**Collaborative palletizing arm on its own cabinet**

**Who and why**
- Small packing lines that still stack cartons by hand and have no room for a fenced robot.
- The arm takes cartons from a conveyor and fills one pallet while the other is changed.

**Work**
- Cartons up to 15 kg, from 400 x 300 mm, packed side by side on the pallet
- Seven cartons a minute
- Two pallets up to 1,200 x 1,200 mm, stacked to 1,400 mm above the floor
- Placing repeats within 0.5 mm

**Space and mass**
- Fixed parts on the floor: at most 1,900 x 1,300 mm
- At most 800 mm between the pallets
- At most 450 kg, carried on forks up to 150 x 50 mm

**Safety**
- People work beside it; ISO 10218 and ISO/TS 15066 apply
- The site may add a scanner or light curtain
- If power or air fails, the arm stays up and the carton stays held

**Surroundings and connections**
- Indoors, dusty, with splashes: arm to IP54
- 230 V single-phase, 3 kW, 16 A fuse; compressed air at 6 bar
- Floor anchors M16
- Tool face to ISO 9409-1, 50 mm circle

**Service**
- The electronics of any joint can be changed in place with hand tools

**Business**
- 300 a year, middle price class
- The maker is a machine builder with a general metal shop. The tooling budget covers only a few small, simple tools, and castings are bought in.

**Design reasoning**

**How far and how high**

A 1,200 mm pallet beside the cabinet puts its far corner about 1,680 mm from the arm's turning axis. I give the upper arm 980 mm and the forearm 872 mm, so the wrist reaches 1,852 mm from the shoulder. The shoulder lies 1,214 mm above the floor, and the cups hang 423 mm below the wrist axis.

Over that far corner the cups can still work from the floor up to about 1,585 mm, which leaves about 185 mm above a finished 1,400 mm stack. A lifting column would reach higher, but nothing here needs it, and it would add a moving axis under the whole arm. The column is fixed.

**Five axes are enough**

A carton stays level, so the tool only has to hang plumb and turn. Base, shoulder, elbow, wrist and tool turn do that. A sixth joint of some 3.5 kg at the wrist would cost the shoulder 3.5 x 9.81 x 1.852 = 64 N m and bring nothing. A parallelogram linkage would keep the tool plumb without a wrist motor, but its closing bars can trap hands.

The upper arm stands 198 mm to the side of the base axis, and the forearm comes back 170 mm. The links therefore pass each other, and the elbow can fold for the cartons nearest the column.

**A T between two pallets**

Each pallet stands in an inside corner of a T. The stem is 690 mm wide and carries the cabinet and the column. The 1,140 mm crossbar spreads the feet. A plain rectangle that wide would push the pallets apart, and a separate cabinet would need its own floor.

At the column the line between the levelling screws lies 0.41 m off centre. The weight resists tipping with 378 x 9.81 x 0.41 = about 1,520 N m, while the shoulder can peak at 1,147 N m. That is too thin a margin for emergency stops, so four M16 anchors hold the base.

The fork openings are 220 x 70 mm and leave only 45 mm of each 115 mm side plate. A roof welded above each opening closes a box with the deck there. With 10 mm sides and a 6 mm roof the openings' corners would see an estimated 54 MPa range against a limit of 58. The sides are therefore 15 mm and the roofs 10 mm thick. That raises the section modulus over an opening from 136 to 184 cm³, and leaves about 54 x 136 / 184 = 40 MPa.

The column is 180 x 180 x 6 mm square tube, chosen for stiffness. Under 700 N m it tilts by about 0.00014 rad, which is 0.26 mm at the wrist.

**What the joints must hold**

At full reach the shoulder carries 15 kg of carton, 7 kg of tool with its flange and a 3.5 kg joint: 25.5 x 9.81 x 1.852 = 463 N m. The links and the other joints add about 240, so it holds roughly 700 N m. The elbow holds 25.5 x 9.81 x 0.872 = 218 N m, and about 260 with the forearm and its wrist joint.

- **Shoulder:** 7 N m motor x 160 x 0.7 efficiency gives about 780 N m lasting; the peak is 1,147.
- **Base:** the same joint at 120:1 gives 586 N m lasting and 841 peak, and turns at 100°/s.
- **Elbow:** 281 N m lasting, 459 peak.
- **Wrist and tool turn:** 52 N m lasting, 107 peak. With the tool plumb they hold little.

Strain wave gears suit this because they have no backlash to speak of. Three arc minutes of play in a planetary gear would be 1.6 mm at the wrist.

Spring-applied brakes sit on the motor shafts. The shoulder's 8 N m becomes 1,280 N m at the arm, and the elbow's 5 N m becomes 605.

**One joint layout in three sizes**

Wiring runs through hollow shafts, so each joint is a stack round a tube: gear, motor, brake, code rings, drive board. The tube turns with the output and ends in a bearing beside the encoder's reader, so motor and output are read side by side.

The elbow and wrist joints use gear units with their own crossed roller bearing. A unit of the shoulder's size would be wider than the 180 mm housing. There I use a bare gear set and a separate 130 x 160 x 15 mm bearing, held by a nut and a threaded retainer.

Each drive board lies under a cap with four screws. Its heat goes through a pad, the carrier and the end shield's wall into the motor case. Only a power pair and one control cable then pass from joint to joint.

**Links that go together one way**

Each spigot enters its socket with at least 0.02 mm of play and is clocked by a dowel. Radial countersunk screws sit 0.1 mm off their threads, so they draw the spigot home. An O-ring seals the seam, and a silicone band covers the screws, except at the tool flange.

The upper arm is a 115 x 6 mm aluminium tube. Its section modulus is 53,200 mm³, so the 1,147 N m peak gives 22 MPa. Welded 6061 yields at about 105 MPa, so a single peak is harmless. The welds' fatigue life under the daily cycles has still to be calculated.

**Holding the carton**

Cartons stand side by side, so clamps would need gaps between them. Suction from above does not. Thirty-two 40 mm cups sit in four rows under two extruded bodies. At only 20 kPa of vacuum they pull 32 x 0.00126 x 20,000 = 806 N against a 147 N carton. The gripper measures about 366 x 272 mm, so it stays inside the smallest carton.

Each body has its own ejector with a non-return flap and a normally open suction valve. A 10 L tank in the cabinet's nose feeds them for a short while if the supply fails. The tank's outlet valve latches, so a power cut does not shut it.

**Making 300 a year**

- **Joint housings, arm foot and elbow adapter:** sand cast A356, heat-treated to T6 by the foundry, then bored. Dies for these shapes would not pay, and milling hollow housings from solid wastes most of the metal. Cores leave the joint housings 4.5 to 5 mm walls.
- **Base, column and cabinet:** laser-cut steel and a sawn column tube, welded. The seats and threads of base and column are cut after welding, so distortion does not reach them.
- **Motor cases, shields, flanges and shafts:** turned, with the fits that must run true cut in one set-up.
- **Caps:** injection moulded PC-ABS. Three small two-plate moulds are the kind of tool the budget allows. The gripper bodies need an extrusion die too, which has to fit the same budget.

Gears, motors, brakes, bearings, encoders, valves and controls are bought.

**Cables, hose and stopping**

The harness hangs free for about 1.08 m in the column and the base joint, so half a base turn twists it 167° per metre. The 24 mm air hose runs outside because it does not fit the shafts. It limits base and tool to about half a turn each way. A stop from full speed may carry the base some 30° further and the tool some 40°, so the safety controller stops them at 150° and 120°. The carton nearest the column's back needs about 146° of the base. The tool needs no more than 90°, since a carton may be set down half a turn round.

On a stop, a safety relay drops two contactors in series and cuts the gate and brake supplies. A key switch frees the brakes so the arm can be pushed off a person. Two sockets on the nose take a scanner or light curtain.

**Assembly and service**

Base, column and cabinet come first. Each joint is built on the bench, and the seams are then joined from the foot outward while the harness is threaded. The caps, gripper and hose follow. To change a board, a fitter takes off the cap, frees the leads, draws the harness out of the board's middle hole and undoes four screws.

**Check against the brief**

- **15 kg cartons:** not yet shown, even with the tool plumb. The shoulder holds about 700 of 780 N m and the elbow 260 of 281, on estimated masses and efficiency. Weighed links and a measured lasting torque must confirm both, or the forearm has to get lighter. A tool held level would pass the lasting torque of shoulder, elbow and wrist.
- **Seven a minute:** to be tested. Two 120° base swings take about 3 s of the 8.6 s. At 0.35 m/s they take 12 s even 1 m out: missed with people in reach or without a scanner. May the buyer's line slow down then?
- **Pallets and 1,400 mm stack:** reach met, about 1,585 mm at the far corner. The air hose's loop at the cabinet's roof passes close to a full stack, so its clearance as the base turns is to be tested.
- **0.5 mm repeat:** to be tested.
- **Floor space:** met, 1,706 x 1,140 mm over the anchor lugs, of 1,900 x 1,300.
- **Gap between pallets:** met, about 700 mm over the screw heads, of 800.
- **Mass:** about 378 kg estimated, to be weighed.
- **Forks, anchors, tool face:** met, with 220 x 70 mm openings for 150 x 50 mm forks, 18 mm holes for M16, and M6 threads on a 50 mm circle.
- **Contact with people:** to be tested. Full speed would miss it: 3.2 m/s at the wrist, where ISO/TS 15066 allows 22 kg, with half the arm's moving mass added, under 0.4 m/s against a chest. So the safety controller holds arm and carton to 0.35 m/s, and frees full speed only while a scanner reports nobody in reach. Every arm needs that scanner to keep its pace; the site adds it, and sets it to see round both pallets. ISO 10218 is still open: it needs the risk assessment, and proof that the whole stop chain reaches PL d, category 3.
- **Holding after a failure:** to be tested for the arm; the brakes are sized for it. Missed for the carton, which falls once the tank runs empty: the gripper needs a catch that swings under it, and the elbow's spare torque allows that about 2 kg. How it reaches under cartons of every size, and gets out again between neighbours on the pallet, has still to be worked out.
- **IP54:** to be tested.
- **Supply:** 3 kW is likely but close. At 60 A the drives would take 2,880 W, and with losses and controls short peaks would pass 3 kW. So the controller caps them at 48 A x 48 V = 2,304 W. At 90% efficiency that draws 2,560 W, and controls and brakes add about 300 W: 2,860 W in all. The real draw is to be measured, and the cap lowered if it passes 3 kW. The cap costs speed when several joints speed up together. The 16 A fuse allows 3,680 W. The ejectors are rated at 6 bar, so what valves and hose leave of the supply's 6 bar is to be measured at the gripper.
- **Board change in place:** to be tested at the two wrist joints, where the harness's plugs must pass a 14 mm hole in the board.
- **Price:** not costed. Bought parts, castings and labour must be priced for 300 a year before release.

Weak spots:
- The fork openings' corners see an estimated 40 MPa range against a limit of 58, which needs a fatigue test. A crack could topple the arm.
- The joints have no hard stops and rely on the safety controller. An overrun of base or tool turn tears the air hose, so the stopping angles behind that controller's limits are to be tested.
- With a full pallet in the near bay the cabinet door opens only about 22°, so that pallet must go before service.

**Not yet an arm to stand beside**

The model that follows doesn't have the catch under the carton yet. That holds up its release.

design.py (build123d, millimetres) builds the pieces and their assembly, and ends with product, the parts list, where each made piece names the folder of its shop programs. Its other words: bodies: what moves as one, the first standing still; joins: how the copies of a body hold; joints: a tree, each at 0 in the pose drawn; flexible: thin and springy; stops: copies that meet at the end of a range; couples: gears, screws, belts and cables; cables: drawn only; order: each copy with the way it comes from, and how far; show: about six seconds of the product at work; stands: false if it is held, hung or bolted down; mounted: what a wall, door or bench holds; bends: pressed aside as the other moves; yearly: how many are made in a year; spec: the ratings, loads, sizes and flows of such a product; drives: what moves each axis; tools: tool points with their payload; unit: two parts of one bought reducer or screw; tolerances: datums, sizes and fits that matter, by piece. Part 1 of 5:

FILE: design.py
"""Five-axis collaborative palletizing arm on a cabinet and a T-shaped base."""

import math
from collections import defaultdict
from functools import cache
from types import SimpleNamespace as Sizes

from build123d import *


# ---------------------------------------------------------------- sizes: screws
PITCH = {2.5: 0.45, 3: 0.5, 4: 0.7, 5: 0.8, 6: 1, 8: 1.25, 10: 1.5, 12: 1.75}
CLEAR = {2.5: 2.9, 3: 3.4, 4: 4.5, 5: 5.5, 6: 6.6, 8: 9, 10: 11, 12: 13.5}
HEAD = {2.5: 4.5, 3: 5.5, 4: 7, 5: 8.5, 6: 10, 8: 13, 10: 16, 12: 18}
BUTTON_HEAD = {3: 5.7, 4: 7.6, 5: 9.5, 6: 10.5, 8: 14}
KEY = {2.5: 2, 3: 2.5, 4: 3, 5: 4, 6: 5, 8: 6, 10: 8, 12: 10}
BOLT_FLATS = 16  # M10
CLINCH = {3: (4.2, 6.3, 1.5), 4: (5.4, 7.9, 2)}  # hole, body and height of a self-clinching nut
SUNK = 2.24  # head of ISO 10642, in diameters
LEAD = 0.5  # lead-in chamfer
EDGE_BREAK = 0.3  # on the cut edges of sheet and plate that a hand meets
PLAY, SPIGOT_PLAY, MOTOR_PLAY = 0.05, 0.02, 0.01  # of pilots, of the seams' spigots (H6/g6) and of a motor on its gear (H6/h6), all off the shaft
TIGHT, SLIP = 0.01, 0.02  # a bearing on its shaft (k5), and in its seat (H7)
CORD, CORD_CORNER = 1.5, 2  # an O-ring, and the chamfer that squeezes it by a fifth

# ---------------------------------------------------------------- sizes: base
PLATE, STEM_SIDE, DECK = 10, 15, 125
BAR_FRONT, BAR_BACK, BAR_HALF, BAR_BOTTOM = -794, -549, 570, 17
STEM_END, STEM_HALF = 752, 345
FORKS, FORK_WIDE, FORK_HIGH = (-219, 187), 220, 70
FORK_ROOF, FORK_LAND, FORK_VENT, FORK_VENT_Y = 10, 6, 10, 250
PADS, PAD_Z, PAD_HOLE = (-435, 639), 60, 28  # where pallet guides can be bolted on
PAD_SCREWS, PAD_HOLES = (76, 50), (148, 66)
GUARD_HALF, GUARD_TOP, GUARD_HIGH = 215, 200, 232
HATCH_X, HATCH, HATCH_SCREWS = -430, (140, 124), (116, 100)
LUG, LUG_WIDE, LUG_BOLTS, LUG_BOLT_Z, LUG_JACK, LUG_ANCHOR = 80, 70, 40, 48, 27, 62
LUG_Y = 530, 300
DUCT_WIDE, DUCT_HIGH, DUCT_WALL, DUCT_HOLE = 26, 15, 1.5, 7
DUCT_X, DUCT_Y, DUCT_MAIN, DUCT_LONG, DUCT_SHORT = -610, 150, 264, 326, 112
DUCT_MID, DUCT_BRANCH = DUCT_X + (DUCT_WIDE + DUCT_MAIN) / 2, 21
SENSOR, SENSOR_SCREWS, SENSOR_GAP = (26, 24, 13), 18, 3

# ---------------------------------------------------------------- sizes: column
COLUMN, COLUMN_WALL, COLUMN_PLATE = 180, 6, (204, 300)
COLUMN_FOOT, COLUMN_HEAD, COLUMN_BOLTS, SEAT_WIDE, SEAT_DEEP = 15, 20, (112, 250), 200, 1
RIB, RIB_X, COLUMN_INLET, INLET_HOLE = (55, 160), 28, 330, 50

# ---------------------------------------------------------------- sizes: cabinet
SHEET, BEND, TOP = 2, 2, 1015
HALF, NOSE, BEVEL, SEAM, SEAM_GAP, REAR, SLOPE = 160, -308, 32, 105, 1.5, 720, 215
WALL_Z, FLANGE, FLANGE_SCREW = DECK + SHEET, 20, 11
NOSE_SCREWS = [(x, s * (HALF + FLANGE_SCREW)) for x in (-262, -125) for s in (1, -1)] + [(NOSE - FLANGE_SCREW, 0)]
COVER_SCREW, COVER_TOP_Y = 88, 125
CABINET_SCREWS = [(x, s * (HALF + FLANGE_SCREW)) for x in (125, 412, 699) for s in (1, -1)]
DOOR_X, DOOR_Z, DOOR_CLIP, DOOR_GAP, DOOR_LAP = (202, 700), (160, 981), 210, 2, 7
HINGE_Z, HINGE, HINGE_SCREWS, HINGE_PIN = (260, 819), (48, 44, 2), (32, 26), 5
LOCK_X, LOCK_Z, LOCK_THREAD = 664, (233, 632), 19
STIFFENER, STIFFENER_X = (30, 15, 540), (270, 600)
RISER, RISER_HIGH, FOOT_BOLTS, FOOT_DOWELS, DOWEL_DEEP = 190, 11.6, 146, 110, 10  # the riser is ground from 12
BOX_AT, BOX, BOX_FOOT, BOX_SCREWS = (-167, -10), (140, 116, 59), 10, (100, 80)
BOX_LIP, BOX_END_SCREWS, BOX_EARS, BOX_EAR_SCREWS = 18, (94, 36), (80, 180), (30, 160)
LAMP_X, HOSE_GLAND, GLAND_TURN = 302, (132, -60), 30
AIR_UNIT, AIR_SCREWS, AIR_STAND, AIR_FACE = (-48, 486), 60, 44, 27
SOCKETS = [(s * 105, z) for s in (-1, 1) for z in (278, 322)]
SPARE_SOCKET, AIR_INLET_Y = (-105, 234), -110
SCREEN, SCREEN_CUT, SCREEN_AT, SCREEN_SCREWS = (170, 270), (150, 244), 108, (160, 256)
BUTTON_AT, BUTTON_Y, STOP_Y, BUTTON_HOLE = 250, (-100, -50, 0), 90, 22.5
ISOLATOR_Z, RELEASE_Y, FAN_Z, FAN, FAN_CUT, VENT_AT, MAINS_AT = 690, -90, 470, 150, 125, (330, 890), (110, 390)
PANEL, PANEL_AT, PANEL_SCREWS, PANEL_STAND = (470, 560, 3), (451, 470), (440, 530), 10
HARNESS_HOLE, AIR_HOLE, EARTH_Z, EARTH_STUD, DECK_EARTH = 25, (-125, 600), 800, 12, (200, -40)
TANK, TANK_X, TANK_LEG, TANK_SCREWS, TANK_PORTS, TANK_FITTING, PRESSURE_SWITCH = (160, 520), -200, 50, 184, 70, 30, 45
SHUT_OFF, SHUT_OFF_PORTS, SHUT_OFF_Z, TANK_GAUGE_Z, AIR_VALVE = (40, 36), 20, 860, 945, (26, 56, 34)

# On the mounting plate, from its middle
SUPPLY, SUPPLY_AT, CONTROLLER, CONTROLLER_AT = (280, 170, 64), (-55, -170), (260, 120, 70), (-65, -5)
SHUNT, SHUNT_AT, BACKUP, BACKUP_AT = (60, 150, 32), (165, -160), (60, 130, 110), (165, -10)
WIREWAY, WIREWAY_V, SLOT_PITCH = (440, 44, 60), 105, 20
RAIL, RAIL_V, RAIL_SCREWS, EAR = (460, 35, 7.5), 200, 444, 12
MODULES = {  # middle on the rail, width, height, depth
    "Breaker": (198, 36, 84, 70), "Control supply": (148, 56, 110, 100), "Safety controller": (92.5, 45, 98, 110), "Safety relay": (57, 22, 98, 100), "Contactor": (21, 46, 80, 86),
    "Drive breaker": (-61, 18, 84, 70), "Precharge relay": (-83, 22, 84, 80), "Terminal row": (-122, 52, 56, 56), "Battery relay": (-157, 16, 84, 70), "IO module": (-191, 50, 96, 62)}
CONTACTOR_PITCH = 48

# ---------------------------------------------------------------- sizes: joints
# z runs from the housing's open end toward the cap, x toward the branch.
RIM_SLOPE, RUN_GAP, BAND, BAND_GRIP, SEAM_SINK = 10, 1, 1.5, 1, 0.3
SEAM_DRAW, DOWEL_TRAVEL = 0.1, 1  # a spigot's threads lie so far out from the countersinks that the screws draw it home; its dowel's slot is so much longer than wide
GASKET_SHEET, GASKET = 1.5, 1.2  # as cut, and as squeezed
SQUEEZE = (GASKET_SHEET - GASKET) / 2
CAP_WALL, CAP_TOP, CAP_DRAFT, GROOVE = 3, 4.2, 1.5, (5, 2.2)
WINDOW, WINDOW_ANGLES, POST_ANGLES = 16, (0, 120, 240), (60, 160, 200, 300)
BOARD_ANGLES, BRAKE_ANGLES, HUB_ANGLES = (45, 135, 225, 315), (60, 180, 300), (120, 240)
BRAKE, HUB, POST_HIGH, POST_WALL, SHIELD, CARRIER, BOARD_STAND, BOARD = 18, 6, 35, 6, 6, 4, 4, 1.6
SHAFT_SEAL, CAM_SEAT, CAM_WEB, CODE_RING, READER_SEAT = 5, 3, 3.5, 2.5, 1
SNAP_RING, SNAP_GROOVE, SNAP_LAND = (1.5, 2.3), 1.6, 2  # a snap ring's thickness and breadth, its groove's width, and the wall behind the groove
TUBE_KEY, KEYWAY, TUBE_NUT, TUBE_CONE = (2, 6), (1.2, 1), 4, 30  # DIN 6885 A, and its depths in shaft and hub; the nut's height; the seat's half angle
BUSH_WALL, DIAPHRAGM = 1, 0.5
BARREL_LINE = 9, 1, 0.5  # height, width and depth of the groove round a small housing's barrel
MARK = 3.5, 2.5  # the hole that takes the mastering gauge's point


def joint_size(**sizes):
    """One size of joint, with the heights of what is stacked inside it"""
    j = Sizes(**sizes)
    j.web_z = j.out_z - j.web
    j.gear_top = j.out_z + j.gear_long
    if j.hat:  # the motor comes in ahead of the gear, and lies between it and the ledge
        j.spline_z, j.race_z, j.cam_z = j.out_z, j.out_z + j.spline[1], j.out_z + 2
        j.flange_z, j.flange, j.seat = j.gear_top, j.gear - 0.3, j.gear_top + j.case_flange
        j.ledge_top, j.widest, j.centring = j.seat + j.ledge, j.gear, j.race
    else:  # gear and motor are screwed to the ledge's two faces
        j.spline_z, j.race_z, j.cam_z = j.gear_top - j.spline[1], j.seal[2] + 1, j.gear_top - 1 - j.cam
        j.flange_z, j.seat = j.gear_top + j.ledge, j.gear_top
        j.ledge_top, j.widest, j.centring = j.flange_z + 2, j.bearing[1], j.ledge_bore
    j.race_top = j.race_z + j.bearing[2]
    j.cam_top = j.cam_z + j.cam
    j.recess_z = j.cam_z + j.bore_seal[2] + 0.5 + j.cam_screw[0]
    j.shaft_z = j.recess_z + CAM_WEB
    j.pilot_z = j.flange_z - j.pilot
    j.front_z = j.gear_top + j.front_lift
    j.nose_z = j.front_z - SHAFT_SEAL - 2
    j.wall_z = j.front_z + j.front[2]
    j.floor_z = j.wall_z + SNAP_RING[0] + SNAP_LAND
    j.stack_z = j.floor_z + 1 + j.winding
    j.stack_top = j.stack_z + j.stack
    j.slot_z, j.bush = j.stack_top + 0.5, j.lead + 0.4 + 2 * BUSH_WALL
    j.lead_z = j.slot_z + j.bush / 2
    j.case_top = j.stack_top + j.winding + 3
    j.rear_z = j.case_top - 5
    j.shield_top = j.case_top + SHIELD
    j.brake_top = j.shield_top + BRAKE
    j.carrier_z = j.shield_top + POST_HIGH
    j.ring_z = j.brake_top + 2 * HUB
    j.shaft_top = j.ring_z - 0.5
    j.tube_z, j.track_top, j.tube_top = j.web_z - TUBE_NUT, j.recess_z, j.carrier_z + READER_SEAT + j.steady[2]
    j.board_z = j.carrier_z + CARRIER + BOARD_STAND
    j.post_pcd = (j.case + j.stator) / 2
    j.brake_pcd = j.brake - 8
    j.reader = j.rear[0] + 32
    j.inset = j.cap_screw + 2.5
    j.dowel_seat = j.dowel[0] - 0.01  # P7
    j.dowel_deep = 1.3 * j.dowel[0]
    return j


# The drive boards, with the places of their terminals and plugs, and of the cores in the hollow shaft
CONTROL, TOOL_LEAD, BRAKE_PLUG, ENCODER_PLUG, LUG_HIGH = 4, 3, 105, 255, 8
LARGE_BOARD = Sizes(d=126, tab=None, pad=(-40, -22, 22), bore=26, pcd=102, pole=3.6, tube_x=2, tube_data=(-4, 0), plus=(30, 7), minus=(36, -7.5), fused=(41, 23.5), motor_x=-46, phase=14, plug_r=47,
                    inner_data=(33.5, -22.5), outer_data=(42, -22.5), tool=None)
MEDIUM_BOARD = Sizes(**{**vars(LARGE_BOARD), "d": 112, "phase": 7.5})
SMALL_BOARD = Sizes(d=76, tab=(50, 23), pad=(-27, -15, 15), bore=14, pcd=68, pole=1.5, tube_x=-1.5, tube_data=(1.8, 0), inner_x=16, outer_x=25, motor_x=-31, phase=4, plug_r=30,
                    inner_data=(26.5, 9.6), outer_data=(14, 16.8), tool=(17, -14))
PLUG_POLE = 2.5  # XT30

# Gears and bearings have their catalogues' sizes. Large: cup component set CSG-45-2A, and crossed roller bearing RB13015. Medium and small: hat units SHG-32-2SO and SHG-20-2SO.
LARGE = joint_size(
    name="Large", barrel=180, long=210, step=24, egg=(182, 20), rim=165, wall=5, blend=8, edge=14, grooves=7, dish=136, cap_screw=4,
    branch=176, branch_z=90, branch_x=107, socket=156, socket_deep=16, spigot_bore=128, seam=(6, 20, 20), dowel=(6, 14), mark=180, key=180,
    hat=False, gear=155, gear_long=57, spline=(155, 19), cup=114, cup_room=119, boss=(36, 72, 4.5), cam=16, cam_screw=(4, 12), ring=(8, 35, 16), ring_pcd=140, out=(12, 20, 8), out_pcd=54,
    bearing=(130, 160, 15), race=144, roller=4, seal=(138, 152, 7), retainer=170, nut=(142, 7), out_z=1, web=18,
    case=126, case_flange=6, pilot=7, flange=146, flange_screw=(5, 16, 8), flange_pcd=137, ledge=17, ledge_bore=124, front_lift=7, stator=115, air_gap=82, stack=32, winding=6,
    front=(55, 72, 9), rear=(45, 58, 7), steady=(30, 37, 4), snap=(53.8, 73.2), shaft_bore=35, shaft_pcd=43, bore_seal=(32, 52, 5), tube=(33, 26), nut_flats=36,
    brake=90, board=LARGE_BOARD, wire=6.5, lead=4, lead_slot=15, lane=72)
MEDIUM = joint_size(
    name="Medium", barrel=152, long=188, step=22, egg=(154, 27), rim=148, wall=5, blend=8, edge=12, grooves=6, dish=112, cap_screw=4,
    branch=148, branch_z=78, branch_x=93, socket=130, socket_deep=16, spigot_bore=110, seam=(5, 16, 16), dowel=(6, 14), mark=180, key=180,
    hat=True, gear=142, gear_long=42, spline=(110, 14), cup=82, cam=14, cam_screw=(3, 12), ring=(5, 45, 12), ring_pcd=132, out=(5, 30, 16), out_pcd=100,
    bearing=(88, 142, 24.4), race=112, roller=4, seal=(120, 145, 8), out_z=5, web=9,
    case=107, case_flange=6, pilot=2, ledge=12, ledge_bore=121, front_lift=-2, stator=95, air_gap=61, stack=28, winding=5,
    front=(45, 58, 7), rear=(35, 47, 7), steady=(25, 32, 4), snap=(43.8, 59.2), shaft_bore=29, shaft_pcd=37, bore_seal=(27, 47, 6), tube=(28, 21), nut_flats=30,
    brake=80, board=MEDIUM_BOARD, wire=4.2, lead=2.6, lead_slot=11, lane=68)
SMALL = joint_size(
    name="Small", barrel=100, long=177, step=32, egg=(103, 12), rim=148, wall=4.5, blend=5, edge=9, grooves=4, dish=72, cap_screw=3,
    branch=96, branch_z=76, branch_x=63, socket=82, socket_deep=12, spigot_bore=69, seam=(4, 12, 12), dowel=(4, 10), mark=0, key=90,
    hat=True, gear=90, gear_long=29, spline=(70, 7.5), cup=52, cam=11, cam_screw=(2.5, 10), ring=(3, 35, 12), ring_pcd=84, out=(3, 20, 16), out_pcd=62,
    bearing=(54, 90, 18.5), race=72, roller=3, seal=(80, 92, 6), out_z=6, web=7,
    case=71, case_flange=5, pilot=1.5, ledge=9, ledge_bore=78, front_lift=4, stator=60, air_gap=39, stack=24, winding=4,
    front=(30, 42, 7), rear=(25, 37, 7), steady=(15, 21, 4), snap=(29.2, 43.2), shaft_bore=19, shaft_pcd=24, bore_seal=(17, 30, 5), tube=(18, 11), nut_flats=19,
    brake=56, board=SMALL_BOARD, wire=2.6, lead=1.6, lead_slot=8, lane=41.5)
FINE, RING_PITCH, WRENCH_HOLE = 1, 1.5, 3  # the output tubes' pitch; that of the large bearing's nut and retainer, and their pin holes

# ---------------------------------------------------------------- sizes: links
UPPER_ARM, FOREARM, UPPER_TUBE, FORE_TUBE = 980, 872, (115, 6), (100, 4)
FOOT_Z, FOOT_HIGH, FOOT_SQUARE, FOOT_CORNER = TOP - SHEET - SEAT_DEEP + RISER_HIGH, 99, 180, 14
FOOT_PLATE, FOOT_LUG, FOOT_LUG_WIDE, FOOT_BORE, FOOT_DRAFT = 8, 24, 40, 70, 1.2
FOOT_FLOOR, SOCKET_PLATE, SOCKET_PCD, ARM_SOCKET, ARM_SHELL, ARM_PLUG, HARNESS_BOW = 12, 96, 84, (40, 24), (46, 60), (14, 52, 80), 60
NAME_PLATE, NAME_SCREWS, NAME_Z = (72, 38), (62, 28), 29
ADAPTER_AXIS, ADAPTER_LONG, ADAPTER_FACE = 91, 175, 93
COLLAR, NECK, TUBE_PILOT = 6, 10, 10
ROOT_GAP, ROOT_FACE, WELD_BEVEL = 4, 0.5, 30  # a single-V butt weld on backing, ISO 9692-3
FLARE = Sizes(shoulder=10, elbow=16, forearm=16, wrist=0)
SHOULDER_Z = FOOT_Z + FOOT_HIGH + RUN_GAP + LARGE.branch_z
ELBOW_Z = SHOULDER_Z + UPPER_ARM
UPPER_Y = -(LARGE.branch_x + RUN_GAP + LARGE.branch_z)
FORE_Y = UPPER_Y + MEDIUM.branch_z + RUN_GAP + ADAPTER_AXIS
TOOL_Y = FORE_Y - SMALL.branch_z - RUN_GAP - SMALL.branch_x
UPPER_LONG = UPPER_ARM - LARGE.branch_x - MEDIUM.branch_x - 2 * (COLLAR + NECK) - FLARE.shoulder - FLARE.elbow
FORE_LONG = FOREARM - ADAPTER_FACE - SMALL.branch_x - 2 * (COLLAR + NECK) - FLARE.forearm - FLARE.wrist
BAND_WIDE, STRIP, UPPER_BANDS, FORE_BANDS, CLIP_STAND, HOSE = 22, 0.8, (1429, 1998), (-198, -714), 35, 24

# ---------------------------------------------------------------- sizes: tool
TOOL_LONG, TOOL_FACE, TOOL_PCD, TOOL_PILOT, TOOL_PIN, TOOL_ANGLES = 42, 63, 50, 31.5, 6, range(45, 360, 45)  # ISO 9409-1-50-7-M6, which also takes tools for 50-4-M6
EXTENSION, EXTENSION_LONG, EXTENSION_BORE, EXTENSION_PCD, EXTENSION_FLANGE = 38, 179, 16, 28, 8
YOKE, YOKE_SLOTS, YOKE_SCREW_X, YOKE_SLEEVE, PIPE_X = (126, 204, 18), (60, 90), ((-48, 48), (-48, 16, 48)), 5, -40
CLAMP_Z, PIPE_LONG, PIPE_THREAD, FERRULE = (60, 116), 106, 16, (90, 124)
BODY, BODY_Y, BODY_WALL, BODY_EDGE, BODY_SLOT = (320, 120, 50), 75, 2.4, 8, 15
END_CAP, END_COVER, END_SCREWS, COVER_SCREWS, PORT_Y = 17, (94, 30, 2), (104, 32), (70, 21), 40
CUP, CUP_HIGH, CUP_PITCH, CUP_COUNT, CUP_ROW, NIPPLE = 40, 52, 42.5, 8, 35, 5
EJECTOR, SWITCH_X, GLAND_X, PORT_Z = 20, 50, 20, 17.3
TUBE_OUTLETS, TUBE_RISE, TUBE_LEAN, TIE, TIE_AT = {-1: 24, 1: 10}, 70, {-1: (-14, -5.6, 85), 1: (-30, 5.6, 85)}, (2.5, 1), 0.55
TOOL_RECESS, TOOL_WEB = 6, 14
TOOL_THREAD, TOOL_SOCKET, TOOL_HEAD, TOOL_PLUG = 10, (8, 12), (14, 5), (7, 10, 32)  # an M8 socket, IEC 61076-2-104, with an M10 x 1 stem
COIL, COIL_TURNS, COIL_PITCH, LEAD_CLIP, CLIP_REACH, CLIP_ANGLE = 46, 3, 4, (3.6, 0.6, 6), 6.5, 157.5  # the tool lead's slack; bore, wall and width of its clip

# ---------------------------------------------------------------- features
DOWN = (Align.CENTER, Align.CENTER, Align.MAX)
UP = (Align.CENTER, Align.CENTER, Align.MIN)
FLIP = Rot(180, 0, 0)


def frame(origin, z=(0, 0, 1), x=(1, 0, 0)):
    return Plane(origin, x_dir=x, z_dir=z).location


def polar(r, angle):
    return r * math.cos(math.radians(angle)), r * math.sin(math.radians(angle))


def at_angles(pcd, angles, z=0):
    return [Pos(*polar(pcd / 2, a), z) for a in angles]


def ring_of(pcd, count, z=0):
    """Places on a circle, half a pitch off the x axis."""
    return at_angles(pcd, [(k + 0.5) * 360 / count for k in range(count)], z)


def corners(span, z=0):
    return [Pos(a * span[0] / 2, b * span[1] / 2, z) for a in (-1, 1) for b in (-1, 1)]


def radial(r, z, angles):
    """Places on a cylinder that look outward."""
    return [Rot(0, 0, a) * Pos(r, 0, z) * Rot(0, 90, 0) for a in angles]


def seam_places(j, r, z):
    return radial(r, z, [(k + 0.5) * 360 / j.seam[2] for k in range(j.seam[2])])


def broken(points):
    """An outline whose corners with a third number are chamfered by that much."""
    out = []
    for before, here, after in zip(points[-1:] + points, points, points[1:] + points[:1]):
        if len(here) == 2:
            out.append(here)
            continue
        for other in (before, after):
            far = math.dist(here[:2], other[:2])
            out.append(tuple(h + (o - h) * here[2] / far for h, o in zip(here[:2], other[:2])))
    return out


def outline(points, plane=Plane.XY):
    points = broken(list(points))
    area = sum(a[0] * b[1] - a[1] * b[0] for a, b in zip(points, points[1:] + points[:1]))
    with BuildSketch(plane) as sketch:
        Polygon(*(points if area > 0 else points[::-1]), align=None)
    return sketch.sketch


def spin(points, mode=Mode.ADD, at=Pos()):
    """Revolves a half section of (radius, height) about z."""
    revolve(outline(points, Plane(at * Plane.XZ.location)), Axis.Z.located(at), mode=mode)


def sleeve(inner, outer, z0, z1, edge=0):
    c = (edge,) if edge else ()
    return [(inner / 2, z0, *c), (outer / 2, z0, *c), (outer / 2, z1, *c), (inner / 2, z1, *c)]


def rod(d, z0, z1, mode=Mode.ADD):
    with Locations((0, 0, z0)):
        Cylinder(d / 2, z1 - z0, align=UP, mode=mode)


def block(x, y, z, mode=Mode.ADD):
    with Locations((min(x), min(y), min(z))):
        Box(*(abs(b - a) for a, b in (x, y, z)), align=Align.MIN, mode=mode)


def hexagon(flats, z0, z1, mode=Mode.ADD, at=Pos()):
    with BuildSketch(Plane(at).offset(z0)) as sketch:
        RegularPolygon(flats / 2, 6, major_radius=False)
    extrude(sketch.sketch, z1 - z0, mode=mode)


def bore(places, d, deep):
    with Locations(*places):
        Cylinder(d / 2, deep, align=DOWN, mode=Mode.SUBTRACT)


def tap(places, size, deep):
    """A blind thread, with the tap drill's run-on under it."""
    bore(places, size, deep)
    bore(places, size - PITCH[size], deep + 2 * PITCH[size])


def countersink(places, size, deep, below=0):
    """The head comes to lie below the face by that much."""
    mouth = SUNK * size / 2 + below + 0.2
    bore([at * Pos(0, 0, 0.1) for at in places], CLEAR[size], deep + 0.1)
    with Locations(*[at * Pos(0, 0, 0.2) for at in places]):
        Cone(CLEAR[size] / 2, mouth, mouth - CLEAR[size] / 2, align=DOWN, mode=Mode.SUBTRACT)


def folded(points, plane, thick=SHEET):
    """The section of a bent sheet. The points run along its middle."""
    p = [Vector(*at) for at in points]
    ways = [(b - a).normalized() for a, b in zip(p, p[1:])]
    pairs = list(zip(ways[:1] + ways, ways + ways[-1:]))
    sides = {s: [at + Vector(0, 0, s * thick / 2).cross(a + b) / (1 + a.dot(b)) for at, (a, b) in zip(p, pairs)] for s in (1, -1)}
    with BuildSketch(plane) as sketch:
        add(outline([(at.X, at.Y) for at in sides[-1] + sides[1][::-1]]))
        for s, side in sides.items():
            for at, (a, b) in list(zip(side, pairs))[1:-1]:
                fillet(sketch.vertices().sort_by_distance(at)[0], BEND + thick * (a.cross(b).Z * s < 0))
    return sketch.sketch


def break_edges(part, thick=SHEET):
    """Chamfers the outline and the windows of a sheet or plate, on both its faces. Holes for screws, nuts and panel devices come after it, and stay square."""
    across = lambda edge: edge.geom_type == GeomType.LINE and abs(edge.length - thick) < 1e-4
    cut_faces = [face for face in part.faces() if any(map(across, face.edges()))]
    chamfer([edge for face in cut_faces for edge in face.edges() if not across(edge)], EDGE_BREAK)


# ---------------------------------------------------------------- standard parts
@cache
def make_cap_screw(d, long):  # ISO 4762
    with BuildPart() as screw:
        spin([(0, -long), (d / 2, -long, d / 10), (d / 2, 0), (HEAD[d] / 2, 0), (HEAD[d] / 2, d, d / 10), (0, d)])
        hexagon(KEY[d], 0.45 * d, d, Mode.SUBTRACT)
    return screw.part


@cache
def make_button_screw(d, long):  # ISO 7380
    r = BUTTON_HEAD[d] / 2
    with BuildPart() as screw:
        spin([(0, -long), (d / 2, -long, d / 10), (d / 2, 0), (r, 0), (r, 0.1 * d), (0.8 * r, 0.35 * d), (0.45 * r, 0.55 * d), (0, 0.55 * d)])
        hexagon(0.6 * d, 0.2 * d, d, Mode.SUBTRACT)
    return screw.part


@cache
def make_sunk_screw(d, long):  # ISO 10642
    with BuildPart() as screw:
        spin([(0, -long), (d / 2, -long, d / 10), (d / 2, (1 - SUNK) * d / 2), (SUNK * d / 2, 0), (0, 0)])
        hexagon(0.6 * d, -0.4 * d, 0, Mode.SUBTRACT)
    return screw.part


@cache
def make_bolt(d, long):  # ISO 4017
    with BuildPart() as bolt:
        spin([(0, -long), (d / 2, -long, 0.6), (d / 2, 0), (0, 0)])
        hexagon(BOLT_FLATS, 0, 0.63 * d)
    return bolt.part


@cache
def make_set_screw(d, long):  # ISO 4026
    with BuildPart() as screw:
        spin([(0, -long), (d / 2, -long, d / 6), (d / 2, 0), (0, 0)])
        hexagon(d / 2, -long / 2, 0, Mode.SUBTRACT)
    return screw.part


@cache
def make_nut(d, flats, high):
    with BuildPart() as nut:
        hexagon(flats, 0, high)
        Hole(d / 2)
    return nut.part


@cache
def make_clinch_nut(d):
    hole, body, high = CLINCH[d]
    with BuildPart() as nut:
        rod(hole, -0.9, 0)
        rod(body, 0, high)
        Hole(d / 2)
    return nut.part


@cache
def make_ring(inner, outer, high, edge=0):
    with BuildPart() as ring:
        spin(sleeve(inner, outer, 0, high, edge))
    return ring.part


@cache
def make_dowel(d, long):  # ISO 2338
    with BuildPart() as pin:
        spin([(0, 0), (d / 2, 0, d / 10), (d / 2, long, d / 10), (0, long)])
    return pin.part


@cache
def make_pull_dowel(d, long):  # DIN 7979 D, m6
    with BuildPart() as pin:
        spin([(0, -long), ((d + TIGHT) / 2, -long, d / 10), ((d + TIGHT) / 2, 0, d / 20), (0, 0)])
        bore([Pos()], min(d - 1, 4), long / 2)
    return pin.part


@cache
def make_o_ring(inner, cord):
    with BuildPart() as ring:
        Torus((inner + cord) / 2, cord / 2)
    return ring.part


def make_snap_ring(inner):
    """As it sits in its groove."""
    thick, broad = SNAP_RING
    with BuildPart() as ring:
        spin(sleeve(inner, inner + 2 * broad, 0, thick))
        block((0, inner), (-3, 3), (0, thick), Mode.SUBTRACT)
    return ring.part


def make_key():  # DIN 6885 A
    wide, long = TUBE_KEY
    with BuildPart() as key:
        with BuildSketch():
            SlotOverall(long, wide)
        extrude(amount=wide)
    return key.part


def raceway(size, gap=0):
    d, outer, wide = size
    r = (d + 0.32 * (outer - d)) / 2 + gap
    return [(r, 0), (r, wide / 2 - 1), (r - 0.8, wide / 2), (r, wide / 2 + 1), (r, wide)]


def make_inner_ring(size):
    with BuildPart() as ring:
        spin([(size[0] / 2, 0, 0.3), *raceway(size), (size[0] / 2, size[2], 0.3)])
    return ring.part


def make_outer_ring(size):
    """Its balls and seals are drawn as part of it"""
    with BuildPart() as ring:
        spin([(size[1] / 2, 0, 0.3), *raceway(size, 0.03), (size[1] / 2, size[2], 0.3)])
    return ring.part


def make_lip_seal(inner, outer, wide):
    """Of the slim series for robot joints, as sold: its lip is under the shaft's size, its rim over the seat's."""
    r, rim = inner / 2 - 0.2, outer / 2 + 0.15
    with BuildPart() as seal:
        spin([(r + 1, 0), (rim, 0, 0.3), (rim, wide, 0.3), (rim - 1.5, wide), (rim - 1.5, 1.5), (r + 2, 1.5), (r + 2, wide - 0.5), (r, wide - 0.5), (r, wide - 2)])
    return seal.part


# ---------------------------------------------------------------- joints: housings and caps
def egg(j, z=0, less=0, longer=0):
    """The outline of a housing under its cap: the barrel's circle, and a larger one behind it where the leads run."""
    small, large, back = j.barrel / 2 - less, j.egg[0] / 2 - less, j.egg[1] + longer
    angle = math.degrees(math.acos((large - small) / back))
    front, rear = polar(small, angle), polar(large, angle)
    with BuildSketch(Plane.XY.offset(z)) as sketch:
        with BuildLine():
            ThreePointArc((front[0], -front[1]), (small, 0), front)
            Line(front, (rear[0] - back, rear[1]))
            ThreePointArc((rear[0] - back, rear[1]), (-back - large, 0), (rear[0] - back, -rear[1]))
            Line((rear[0] - back, -rear[1]), (front[0], -front[1]))
        make_face()
    return sketch.sketch


def rim_at(j, above=0):
    return Pos(0, 0, j.rim) * Rot(0, -RIM_SLOPE, 0) * Pos(0, 0, above)


def rim_z(j, x):
    return j.rim + x * math.tan(math.radians(RIM_SLOPE))


def branch_at(j):
    """The middle of the branch's face, looking out of it."""
    return frame((j.branch_x, 0, j.branch_z), z=(1, 0, 0), x=(0, 0, 1))


def boss_spots(j, inset):
    """Where the bosses of a cap's four screws stand round the egg, so far in from its skin."""
    front, rear = polar(j.barrel / 2 - inset, 42), polar(j.egg[0] / 2 - inset, 128)
    return [(x, s * y) for x, y in (front, (rear[0] - j.egg[1], rear[1])) for s in (1, -1)]


def cap_screws(j):
    """Place and length of the four screws of a cap."""
    seat = j.long - 2 * j.cap_screw
    return [(Pos(x, y, seat), 5 * math.ceil((seat - rim_z(j, x) + 1.5 * j.cap_screw) / 5)) for x, y in boss_spots(j, j.inset)]


def rim_holes(j):
    return [Pos(at.position.X, at.position.Y, rim_z(j, at.position.X) + 1) for at, _ in cap_screws(j)]


def seam_dowel(j, outer, angle):
    return radial(outer / 2, -j.socket_deep / 2, [angle])[0]


def socket(j, at, outer, key):
    """The seat of a spigot in a face that looks along at's z, with the step for its band, a ring of countersunk holes, and at the angle key a dowel's hole."""
    r, deep = j.socket / 2, j.socket_deep
    spin([(0, -deep), (r, -deep), (r, -LEAD), (r + LEAD, 0), (0, 0)], Mode.SUBTRACT, at)
    spin(sleeve(outer - 2 * BAND, outer + 2 * j.blend + 2, -deep, 0), Mode.SUBTRACT, at)
    countersink([at * p for p in seam_places(j, outer / 2 - BAND, -deep / 2)], j.seam[0], (outer - j.socket) / 2, SEAM_SINK)
    bore([at * seam_dowel(j, outer - 2 * BAND, key)], j.dowel_seat, (outer - j.socket) / 2)


def seam_band(j, outer):
    """Smaller than its seat, so that it is stretched on and grips."""
    return make_ring(outer - 2 * BAND - BAND_GRIP, outer, j.socket_deep - 0.5)


def under_egg(j, above=0):
    """The cone on which the egg runs out into the barrel."""
    r, low = j.barrel / 2, j.step - 1 + above
    spin([(0, 0), (r + 40, 0), (r + 40, low + 15), (r - 3, low), (0, low)], Mode.SUBTRACT)


def branch_off(skin, j, face, long, past):
    """Adds a branch that ends past its face, and blends it into the barrel."""
    with Locations(face):
        rod(j.branch, -long, 2 * j.blend + past)
    on_branch = lambda edge: abs(math.hypot(*tuple(Plane(face).to_local_coords(edge @ 0.5))[:2]) - j.branch / 2) < 0.01
    fillet([edge for edge in skin.edges().filter_by(on_branch) if edge.geom_type not in (GeomType.LINE, GeomType.CIRCLE)], j.blend)
    split(bisect_by=Plane(face).offset(past), keep=Keep.BOTTOM)


def housing_skin(j, past=0):
    """Barrel, egg and branch. With past they run on beyond the machined faces."""
    with BuildPart() as skin:
        extrude(egg(j, j.step - 1), j.long + past - j.step)
        under_egg(j)
        rod(j.barrel, -2 * j.blend - past, j.step + 2)
        branch_off(skin, j, branch_at(j), j.branch_x, past)
        split(bisect_by=Plane.XY.offset(-past), keep=Keep.TOP)
        split(bisect_by=Plane(rim_at(j, past)), keep=Keep.BOTTOM)
    return skin.part


def housing_room(j, stock=0):
    """What the core leaves hollow"""
    floor = j.branch_x - j.socket_deep
    with BuildPart() as room:
        extrude(egg(j, j.step + 8, j.wall), j.long - j.step)
        under_egg(j, 9.5)
        with Locations(branch_at(j)):
            rod(j.socket - 10, -j.branch_x, -j.socket_deep + stock)
            rod(j.socket - 2 * stock - 2 * (not stock), -j.socket_deep + stock, 2 * stock + 1)
        rod(2 * min(floor - 2, j.widest / 2 + j.wall + 1), -1, j.ledge_top, Mode.SUBTRACT)
        rod(j.ledge_bore - 2 * stock, j.seat - stock - 1, j.ledge_top)
        rod(j.gear - 2 * stock, -2 * stock - 1, j.seat - stock)
        for at in rim_holes(j):
            with Locations(at):
                rod(4 * j.cap_screw - 2, -5 * j.cap_screw - 2, j.long, Mode.SUBTRACT)
    return room.part


def housing_bore(j):
    """Seats of the output seal or the bearing's retainer, of the bearing, the gear and the motor"""
    gear, deep = j.gear / 2, j.seal[2] + 1
    if j.hat:
        mouth = [(j.seal[1] / 2 + LEAD, 0), (j.seal[1] / 2, LEAD), (j.seal[1] / 2, deep), (gear, deep, 0.3)]
    else:
        thread, relief, seat = j.retainer / 2, deep + RING_PITCH, (j.bearing[1] + SLIP) / 2
        mouth = [(thread + LEAD, 0), (thread, LEAD), (thread, relief), (seat, relief, LEAD), (seat, j.race_top), (gear, j.race_top, 0.3)]
    return broken([*mouth, (gear, j.seat), (j.ledge_bore / 2, j.seat, LEAD), (j.ledge_bore / 2, j.ledge_top)])


def housing(j):
    with BuildPart() as part:
        add(housing_skin(j))
        add(housing_room(j), mode=Mode.SUBTRACT)
        spin([(0, 0), *housing_bore(j), (0, j.ledge_top)], Mode.SUBTRACT)
        socket(j, branch_at(j), j.branch, j.key)
        bore([at * FLIP for at in ring_of(j.ring_pcd, j.ring[2], j.seat)], j.ring[0], j.ledge)
        if not j.hat:
            rod(j.flange + 2, j.flange_z, j.ledge_top, Mode.SUBTRACT)
            tap(ring_of(j.flange_pcd, j.flange_screw[2], j.flange_z), j.flange_screw[0], j.flange_screw[1] - j.case_flange + 2)
        if j is SMALL:
            z, wide, deep = BARREL_LINE
            spin(sleeve(j.barrel - 2 * deep, j.barrel + 2, z - wide, z), Mode.SUBTRACT)
        tap(rim_holes(j), j.cap_screw, 3 * j.cap_screw + 2)
        bore(radial(j.barrel / 2, j.step - 8, [j.mark]), *MARK)  # in line with the next link's dowel when the axis is at its zero
    return part.part


def cap_body(j, wall=0, top=0):
    low = rim_z(j, -j.barrel) - 2
    with BuildPart() as body:
        extrude(egg(j, low, wall - (j.rim - low) * math.tan(math.radians(CAP_DRAFT))), j.long - top - low, taper=CAP_DRAFT)
        fillet(body.edges().group_by(Axis.Z)[-1], j.edge - wall)
    return body.part


def cap_room(j):
    """The inside of a cap, with the four screw bosses standing in it"""
    size = j.cap_screw
    with BuildPart() as room:
        add(cap_body(j, CAP_WALL, CAP_TOP))
        for at, long in cap_screws(j):
            thin, thick = CLEAR[size] / 2 + 2.4, HEAD[size] / 2 + 3
            spin([(0, -long - 9), (thin - 0.5, -long - 9), (thin + 0.2, -6), (thick, -2.5), (thick + 0.2, 3 * size), (0, 3 * size)], Mode.SUBTRACT, at)
    return room.part


def cap_relief(j):
    """Grooves, the dished half of the face, and the screws' wells."""
    wide, deep = GROOVE
    pitch, first = 2 * wide + 0.6, -j.egg[1] + 4
    with BuildPart() as relief:
        for k in range(j.grooves):
            x = first + k * pitch
            flanks = [(x - wide / 2 + 0.6, j.long - deep), (x + wide / 2 - 0.6, j.long - deep), (x + wide / 2 + 0.3, j.long + 1), (x - wide / 2 - 0.3, j.long + 1)]
            extrude(outline(flanks, Plane.XZ), j.egg[0] / 2, both=True)
        with BuildSketch(Plane.XY.offset(j.long + 1)):
            with Locations((first - pitch / 2, 0)):
                Circle(j.dish / 2 + 1)
                Rectangle(j.dish, 2 * j.dish, align=(Align.MIN, Align.CENTER), mode=Mode.SUBTRACT)
        extrude(amount=-2, taper=30)
        for at, long in cap_screws(j):
            r, well = CLEAR[j.cap_screw] / 2, HEAD[j.cap_screw] / 2 + 0.4
            spin([(0, -long), (r, -long), (r + 0.5, 0), (well, 0), (well + 0.3, 3 * j.cap_screw), (0, 3 * j.cap_screw)], at=at)
    return relief.part


def cap(j):
    with BuildPart() as part:
        add(cap_body(j))
        add(cap_room(j), mode=Mode.SUBTRACT)
        add(cap_relief(j), mode=Mode.SUBTRACT)
        split(bisect_by=Plane(rim_at(j, GASKET)), keep=Keep.TOP)
    return part.part


def cap_gasket(j):
    """It lies on the sloping rim, so it is longer than the egg."""
    stretch = 1 / math.cos(math.radians(RIM_SLOPE))
    ahead, longer = j.barrel / 2 * (stretch - 1), (j.barrel / 2 + j.egg[0] / 2 + j.egg[1]) * (stretch - 1)
    spots = [(at.position.X * stretch, at.position.Y) for at in rim_holes(j)]
    with BuildPart() as part:
        with BuildSketch():
            with Locations((ahead, 0)):
                add(egg(j, 0, 0.5, longer))
                add(egg(j, 0, j.wall + 0.5, longer), mode=Mode.SUBTRACT)
            with Locations(*spots):
                Circle(j.inset - 1)
                Circle(CLEAR[j.cap_screw] / 2 + 0.3, mode=Mode.SUBTRACT)
        extrude(amount=GASKET_SHEET)
    return part.part


# ---------------------------------------------------------------- joints: turned pieces and carrier
def tube_seat(j, r):
    """The cone between output tube and output flange, from the seal's track down to the radius r."""
    track = j.bore_seal[0] / 2
    return [(track, j.out_z), (r, j.out_z - (track - r) / math.tan(math.radians(TUBE_CONE)))]


def output_flange_section(j):
    """On a hat unit it fits round the circular spline. The large one carries its own bearing, on a skirt round the flexspline."""
    r, end, land, hole = (j.socket - SPIGOT_PLAY) / 2, -RUN_GAP - j.socket_deep, j.seal[0] / 2, j.steady[0] / 2
    spigot, seat = [(r, end, CORD_CORNER), (r, -RUN_GAP, LEAD), (land, -RUN_GAP)], tube_seat(j, hole)
    if j.hat:
        top, pilot = j.out_z + min(j.spline[1] - 4.5, 5), (j.spline[0] + SLIP) / 2
        return broken([(j.spigot_bore / 2, end, LEAD), *spigot, (land, top, LEAD), (pilot, top, LEAD), (pilot, j.out_z), *seat, (hole, j.web_z, 0.3), (j.spigot_bore / 2, j.web_z)])
    skirt, top, floor, pilot = j.bearing[0] / 2, j.race_top + j.nut[1], j.out_z + 2, (j.boss[1] + SLIP) / 2
    return broken([(hole, end, 0.3), *spigot, (land, j.race_z, 0.3), (skirt, j.race_z), (skirt, top, 1), (j.cup_room / 2, top, LEAD), (j.cup_room / 2, floor, 1),
                   (pilot, floor, LEAD), (pilot, j.out_z), *seat])


def dowel_slot(j, z, key):
    """It runs along the axis, so that the dowel clocks the spigot and leaves it free to seat."""
    wide = j.dowel[0] + SLIP
    with BuildSketch(Plane(radial(j.socket / 2, z, [key])[0])) as sketch:
        SlotOverall(wide + DOWEL_TRAVEL, wide)
    return sketch.sketch


def spigot_holes(j, z, key, solid=False):
    """Threads for the seam's screws, and the slot of its dowel."""
    deep = (j.socket - j.spigot_bore) / 2 + 2
    if solid:
        tap(seam_places(j, j.socket / 2, z + SEAM_DRAW), j.seam[0], deep - 2)
    else:
        bore(seam_places(j, j.socket / 2 + 1, z + SEAM_DRAW), j.seam[0], deep)
    extrude(dowel_slot(j, z, key), -j.dowel_deep, mode=Mode.SUBTRACT)


def output_flange(j):
    with BuildPart() as part:
        spin(output_flange_section(j))
        block((0, j.steady[0] / 2 + KEYWAY[1]), (-TUBE_KEY[0] / 2, TUBE_KEY[0] / 2), (j.web_z, j.out_z), Mode.SUBTRACT)
        bore(ring_of(j.out_pcd, j.out[2], j.out_z), CLEAR[j.out[0]] if j.hat else j.out[0], j.web)
        spigot_holes(j, -RUN_GAP - j.socket_deep / 2, j.mark, not j.hat)
    return part.part


def bearing_nut_section():
    return broken(sleeve(LARGE.bearing[0], LARGE.nut[0], LARGE.race_top, LARGE.race_top + LARGE.nut[1], LEAD))


def make_bearing_nut():
    """Clamps the crossed roller bearing's inner ring; set with thread lock."""
    j = LARGE
    with BuildPart() as part:
        spin(bearing_nut_section())
        bore(ring_of((j.bearing[0] + j.nut[0]) / 2, 4, j.race_top + j.nut[1]), WRENCH_HOLE, 4)
    return part.part


def bearing_retainer_section():
    j = LARGE
    seat, thread, nose = j.seal[1] / 2, j.retainer / 2, j.bearing[1] / 2 - 0.5
    return broken([(seat, 0, LEAD), (thread, 0, 1), (thread, j.race_z - 0.5, 1), (nose, j.race_z - 0.5), (nose, j.race_z), (seat, j.race_z, 0.3)])

def make_bearing_retainer():
    """Clamps the outer ring and holds the output seal; set with thread lock, by pin holes that lie outside the spigot."""
    with BuildPart() as part:
        spin(bearing_retainer_section())
        bore([at * FLIP for at in ring_of(LARGE.socket + 2 * WRENCH_HOLE, 4)], WRENCH_HOLE, 4)
    return part.part


def output_tube_section(j):
    """It comes from the cap's side with its code ring. A key turns it with the output flange, and a nut draws it onto its cone, which also leads the seal's lip onto the track. Its top runs in a bearing."""
    r, hole, track, end = j.tube[0] / 2, j.tube[1] / 2, j.bore_seal[0] / 2, (j.steady[0] - SLIP) / 2
    return broken([(hole, j.tube_z, LEAD), (end, j.tube_z, LEAD), *tube_seat(j, end)[::-1], (track, j.track_top), (r, j.track_top + 1), (r, j.ring_z),
                   (end, j.ring_z), (end, j.tube_top, 0.3), (hole, j.tube_top, LEAD)])


def key_at(j):
    """The middle of the key's underside."""
    return radial(j.steady[0] / 2 - KEYWAY[0], j.web_z + TUBE_KEY[1] / 2, [0])[0]


def tube_keyway(j):
    """Open to the tube's end, where the key slides in."""
    wide, long = TUBE_KEY
    run_out = TUBE_NUT + 2 * wide
    with BuildSketch(Plane(key_at(j))) as sketch:
        with Locations((run_out / 2, 0)):
            SlotOverall(long + run_out, wide)
    return sketch.sketch


def output_tube(j):
    with BuildPart() as part:
        spin(output_tube_section(j))
        extrude(tube_keyway(j), 2 * TUBE_KEY[0], mode=Mode.SUBTRACT)
    return part.part


def motor_case_section(j):
    """Its pilot centres it in a hat unit's brim, or in the bore of the ledge that carries a cup set's circular spline."""
    seat, lip, nose, stator, pilot = (j.front[1] + SLIP) / 2, j.front[1] / 2 - 2, j.front[1] / 2 + 3, j.stator / 2, (j.centring - MOTOR_PLAY) / 2
    return broken([
        (seat, j.nose_z, LEAD), (nose, j.nose_z, LEAD), (nose, j.pilot_z), (pilot, j.pilot_z, 0.3), (pilot, j.flange_z), (j.flange / 2, j.flange_z, LEAD), (j.flange / 2, j.flange_z + j.case_flange, LEAD),
        (j.case / 2, j.flange_z + j.case_flange), (j.case / 2, j.case_top, LEAD), (stator + 0.02, j.case_top, LEAD), (stator + 0.02, j.stack_z),
        (stator - 1.5, j.stack_z), (stator - 1.5, j.floor_z), (seat, j.floor_z, LEAD), (seat, j.front_z), (lip, j.front_z),
        (lip, j.nose_z + SHAFT_SEAL), (seat, j.nose_z + SHAFT_SEAL)])


def case_groove(j):
    """From and to; its snap ring holds the front bearing's outer ring on the case's lip."""
    top = j.wall_z + SNAP_RING[0] + SLIP
    return top - SNAP_GROOVE, top


def shaft_groove(j):
    """From and to; its snap ring holds the front bearing's inner ring on the shaft's shoulder."""
    low = j.front_z - SNAP_RING[0] - SLIP
    return low, low + SNAP_GROOVE


def lead_slot(j):
    """Over the stack and open to the rim: the motor's leads come down into it with the stator."""
    with BuildSketch(Plane.XY.offset(j.slot_z)) as sketch:
        with Locations((-j.post_pcd / 2, 0)):
            SlotOverall(j.case - j.stator + j.lead_slot, j.lead_slot)
    return sketch.sketch


def flange_screws(j):
    """On the back of the motor's flange."""
    pcd, count = (j.ring_pcd, j.ring[2]) if j.hat else (j.flange_pcd, j.flange_screw[2])
    return ring_of(pcd, count, j.flange_z + j.case_flange)


def motor_case(j):
    with BuildPart() as part:
        spin(motor_case_section(j))
        rod(j.snap[1], *case_groove(j), Mode.SUBTRACT)
        bore(flange_screws(j), CLEAR[(j.ring if j.hat else j.flange_screw)[0]], j.case_flange)
        tap(at_angles(j.post_pcd, WINDOW_ANGLES, j.case_top), 3, 7.5)
        extrude(lead_slot(j), j.case_top - j.slot_z, mode=Mode.SUBTRACT)
    return part.part


def end_shield_section(j):
    seat, lip, pilot, floor = (j.rear[1] + SLIP) / 2, j.rear[1] / 2 - 3, (j.stator - PLAY / 2) / 2, j.rear_z + j.rear[2] + 1.5
    r, post = j.case / 2, j.case / 2 - POST_WALL
    return broken([
        (seat, j.rear_z, LEAD), (seat + 3, j.rear_z, LEAD), (seat + 3, j.case_top - 2), (pilot, j.case_top - 2, LEAD), (pilot, j.case_top), (r, j.case_top, LEAD),
        (r, j.carrier_z, LEAD), (post, j.carrier_z, LEAD), (post, j.shield_top), (lip, j.shield_top, LEAD), (lip, floor), (seat, floor)])


def windows(j):
    """The cutter's three ways through the end shield's wall."""
    with BuildSketch(Plane.XY.offset(j.shield_top)) as sketch:
        with PolarLocations(j.case / 2 + WINDOW / 2, len(WINDOW_ANGLES), WINDOW_ANGLES[0]):
            SlotOverall(2 * (WINDOW + POST_WALL + 2), WINDOW)
    return sketch.sketch


def end_shield(j):
    """Its wall leads the drive's heat from the carrier to the motor case, and so to the housing. Leads and keys pass its windows."""
    with BuildPart() as part:
        spin(end_shield_section(j))
        extrude(windows(j), POST_HIGH, mode=Mode.SUBTRACT)
        bore(at_angles(j.post_pcd, WINDOW_ANGLES, j.shield_top), CLEAR[3], SHIELD)
        bore(at_angles(j.brake_pcd, BRAKE_ANGLES, j.shield_top), 3, SHIELD + 2)
        tap(at_angles(j.post_pcd, POST_ANGLES, j.carrier_z), 3, 7.5)
    return part.part


def rotor_shaft_section(j):
    front, rear, hole = j.front[0] / 2, j.rear[0] / 2, j.shaft_bore / 2
    return broken([
        (hole, j.shaft_z, LEAD), (front + TIGHT / 2, j.shaft_z, LEAD), (front + TIGHT / 2, j.wall_z), (front + 1.7, j.wall_z), (front + 1.7, j.stack_z),
        (front, j.stack_z), (front, j.stack_top + 1, LEAD), (rear + 1.7, j.stack_top + 1), (rear + 1.7, j.rear_z), (rear + TIGHT / 2, j.rear_z),
        (rear + TIGHT / 2, j.shield_top - 1), (rear - 0.5, j.shield_top), (rear - 0.5, j.shaft_top, LEAD), (hole, j.shaft_top, LEAD)])


def hub_screws(j, r):
    """Of the brake's hub, and of the motor's code ring on top of it."""
    return [at for k in (0.5, 1.5) for at in radial(r, j.brake_top + k * HUB, HUB_ANGLES)]


def cam_screws(j):
    """Their heads lie in the wave generator's recess, behind the bore's seal."""
    return [at * FLIP for at in ring_of(j.shaft_pcd, 4, j.recess_z)]


def rotor_shaft(j):
    with BuildPart() as part:
        spin(rotor_shaft_section(j))
        spin(sleeve(j.snap[0], j.front[1], *shaft_groove(j)), Mode.SUBTRACT)
        tap([at * FLIP for at in ring_of(j.shaft_pcd, 4, j.shaft_z)], j.cam_screw[0], j.cam_screw[1] - CAM_WEB + 1.5)
        bore(hub_screws(j, j.rear[0] / 2), 3.1, 1.5)  # spots for the set screws
    return part.part


def reader_screws(j, z):
    return at_angles(j.reader - 8, (90, 270), z)


def carrier_section(j):
    r, low, top = max(j.case, j.board.d) / 2, j.carrier_z, j.carrier_z + CARRIER
    seat, reader, hub = (j.steady[1] + SLIP) / 2, (j.reader + PLAY) / 2, j.tube_top + 1.5
    return broken([(reader, low), (r, low, LEAD), (r, top, LEAD), (seat + 3, top), (seat + 3, hub, LEAD), (seat - 1.5, hub), (seat - 1.5, j.tube_top), (seat, j.tube_top),
                   (seat, low + READER_SEAT, 0.3), (reader, low + READER_SEAT)])


def carrier(j):
    """Centres the encoder's reader on the output tube's bearing, holds the drive board, and takes the board's heat to the end shield."""
    top = j.carrier_z + CARRIER
    with BuildPart() as part:
        spin(carrier_section(j))
        bore(at_angles(j.post_pcd, POST_ANGLES, top), CLEAR[3], CARRIER)
        bore(at_angles(j.board.pcd, BOARD_ANGLES, top), 4.2, CARRIER)
        bore(reader_screws(j, top), 3, CARRIER)
    return part.part


def drive_board(board):
    with BuildPart() as part:
        with BuildSketch():
            Circle(board.d / 2)
            if board.tab:  # carries the bus's capacitors, beside the bridge
                with Locations((-board.tab[0] / 2, 0)):
                    RectangleRounded(board.tab[0], 2 * board.tab[1], 3)
            Circle(board.bore / 2, mode=Mode.SUBTRACT)
        extrude(amount=BOARD)
        bore(at_angles(board.pcd, BOARD_ANGLES, BOARD), 3.2, BOARD)
    return part.part


# ---------------------------------------------------------------- joints: bought units
# Teeth, flexsplines and rollers are only outlined
def race(j, gap=0):
    """The crossed rollers' vee, from the output side inward."""
    r, z = j.race / 2 + gap, (j.race_z + j.race_top) / 2
    return [(r, j.race_z), (r, z - j.roller), (r + j.roller, z), (r, z + j.roller), (r, j.race_top)]


def make_roller_inner():
    j = LARGE
    with BuildPart() as part:
        spin([(j.bearing[0] / 2, j.race_z, LEAD), *race(j), (j.bearing[0] / 2, j.race_top, LEAD)])
    return part.part


def make_roller_outer():
    j = LARGE
    with BuildPart() as part:
        spin([(j.bearing[1] / 2, j.race_z, LEAD), *race(j, PLAY), (j.bearing[1] / 2, j.race_top, LEAD)])
    return part.part


def cup_spline(j):
    r, teeth, pilot = (j.gear - SLIP) / 2, j.cup / 2 + PLAY, j.ledge_bore / 2 - PLAY
    with BuildPart() as part:
        spin([(teeth, j.spline_z), (r, j.spline_z, LEAD), (r, j.gear_top, LEAD), (pilot, j.gear_top), (pilot, j.gear_top + 4, LEAD), (teeth, j.gear_top + 4)])
        bore(ring_of(j.ring_pcd, j.ring[2], j.gear_top), CLEAR[j.ring[0]], j.spline[1])
    return part.part


def cup_flexspline(j):
    hole, boss, top, cup = j.boss[0] / 2, j.boss[1] / 2, j.out_z + j.boss[2], j.cup / 2
    with BuildPart() as part:
        spin([(hole, j.out_z), (boss, j.out_z, 0.3), (boss, top - 0.9), (cup, top - 0.9, 0.4), (cup, j.cam_top), (cup - 0.9, j.cam_top), (cup - 0.9, top), (hole, top)])
        bore(ring_of(j.out_pcd, j.out[2], top), CLEAR[j.out[0]], j.boss[2])
    return part.part


def hat_spline(j):
    """With the crossed roller bearing's inner ring; it is the output."""
    r, teeth, hole = j.spline[0] / 2, j.cup / 2 + PLAY, j.bearing[0] / 2
    with BuildPart() as part:
        spin([(teeth, j.out_z), (r, j.out_z, LEAD), (r, j.race_z), *race(j), (hole, j.race_top), (hole, j.race_z), (teeth, j.race_z)])
        bore([at * FLIP for at in ring_of(j.out_pcd, j.out[2], j.out_z)], j.out[0], j.out[1] - j.web + 1)
        bore([at * FLIP for at in ring_of(j.out_pcd, j.out[2], j.out_z)], CLEAR[j.out[0]], j.spline[1])
    return part.part


def hat_flexspline(j):
    """With the bearing's outer ring, which is screwed to the housing. The bore of its brim takes the motor's pilot."""
    r, cup, brim, seat = (j.gear - PLAY) / 2, j.cup / 2, j.race_top + 0.5, j.centring / 2
    with BuildPart() as part:
        spin([*race(j, PLAY)[::-1], (r, j.race_z, LEAD), (r, j.gear_top, LEAD), (seat, j.gear_top, 0.2), (seat, brim + DIAPHRAGM), (cup - 0.9, brim + DIAPHRAGM, 0.4),
              (cup - 0.9, j.cam_z), (cup, j.cam_z), (cup, brim), (j.race / 2 + PLAY, brim)])
        bore(ring_of(j.ring_pcd, j.ring[2], j.gear_top), CLEAR[j.ring[0]], j.gear_top - j.race_z)
    return part.part


def wave_generator(j):
    """Its hub is bored and drilled to order: a seat for the rotor shaft, and on the other side one for the seal that runs on the output tube."""
    r, hole, seat, top = j.cup / 2 - 0.95, j.shaft_bore / 2, (j.front[0] + TIGHT + MOTOR_PLAY) / 2, j.shaft_z + CAM_SEAT
    recess, rim, step = (j.shaft_pcd + HEAD[j.cam_screw[0]] + 0.5) / 2, j.bore_seal[1] / 2, j.cam_z + j.bore_seal[2]
    hub = [(j.front[0] / 2 + 3, j.cam_top), (j.front[0] / 2 + 3, top, LEAD)] if top > j.cam_top else []
    with BuildPart() as part:
        spin([(hole, j.recess_z), (recess, j.recess_z), (recess, step), (rim, step), (rim, j.cam_z, LEAD), (r, j.cam_z, LEAD), (r, j.cam_top, LEAD), *hub,
              (seat, top, LEAD), (seat, j.shaft_z), (hole, j.shaft_z)])
        bore(ring_of(j.shaft_pcd, 4, j.shaft_z), CLEAR[j.cam_screw[0]], CAM_WEB)
    return part.part


def stator(j):
    r, gap, low, high = j.stator / 2, j.air_gap / 2, j.stack_z - j.winding, j.stack_top + j.winding
    with BuildPart() as part:
        spin([(gap, j.stack_z), (gap + 3, j.stack_z), (gap + 3, low, 1), (r - 2, low, 1), (r - 2, j.stack_z), (r, j.stack_z, LEAD), (r, j.stack_top),
              (r - 2, j.stack_top), (r - 2, high, 1), (gap + 3, high, 1), (gap + 3, j.stack_top), (gap, j.stack_top)])
    return part.part


def rotor(j):
    return make_ring(j.front[0] + 0.04, j.air_gap - 1, j.stack, LEAD)


def brake_body(j):
    """Coil, springs, armature and counter plate."""
    r, hub, disc, high = j.brake / 2, j.rear[0] / 2 + 4, j.brake_pcd / 2 - 3, BRAKE
    with BuildPart() as part:
        spin([(hub, 0), (r, 0, LEAD), (r, high, LEAD), (hub, high), (hub, high - 2.4), (disc, high - 2.4), (disc, high - 5.6), (hub, high - 5.6)])
        bore(at_angles(j.brake_pcd, BRAKE_ANGLES, high), CLEAR[3], high)
    return part.part


def brake_disc(j):
    """The friction disc floats on its hub's splines. The two are drawn as one"""
    hole, hub, disc, high = j.rear[0] / 2 - 0.49, j.rear[0] / 2 + 3.5, j.brake_pcd / 2 - 3.5, BRAKE
    with BuildPart() as part:
        spin([(hole, high - 8), (hub, high - 8), (hub, high - 5.5), (disc, high - 5.5), (disc, high - 2.5), (hub, high - 2.5), (hub, high + HUB), (hole, high + HUB)])
        bore(radial(hub + 1, high + HUB / 2, HUB_ANGLES), 3, 6)
    return part.part


def motor_ring(j):
    """On a hub with set screws; its track lies round the output's ring."""
    r, top = j.rear[0] / 2, HUB + CODE_RING
    with BuildPart() as part:
        spin([(r - 0.49, 0), (r + 3.5, 0), (r + 3.5, HUB), (r + 6, HUB), (r + 6, top), (r + 1, top), (r + 1, HUB - 0.5), (r - 0.49, HUB - 0.5)])
        bore(radial(r + 4.5, HUB / 2, HUB_ANGLES), 3, 6)
    return part.part


def output_ring(j):
    return make_ring(j.steady[0] + 0.02, j.rear[0], CODE_RING)


def encoder_reader(j):
    with BuildPart() as part:
        spin(sleeve(j.steady[0] + 3, j.reader, -3, 0))
        bore(reader_screws(j, 0), CLEAR[3], 3)
    return part.part


def thermal_pad(board):
    """The board squeezes it by a tenth."""
    with BuildPart() as part:
        block(board.pad[:2], (-board.pad[2], board.pad[2]), (0, BOARD_STAND + 0.5))
    return part.part
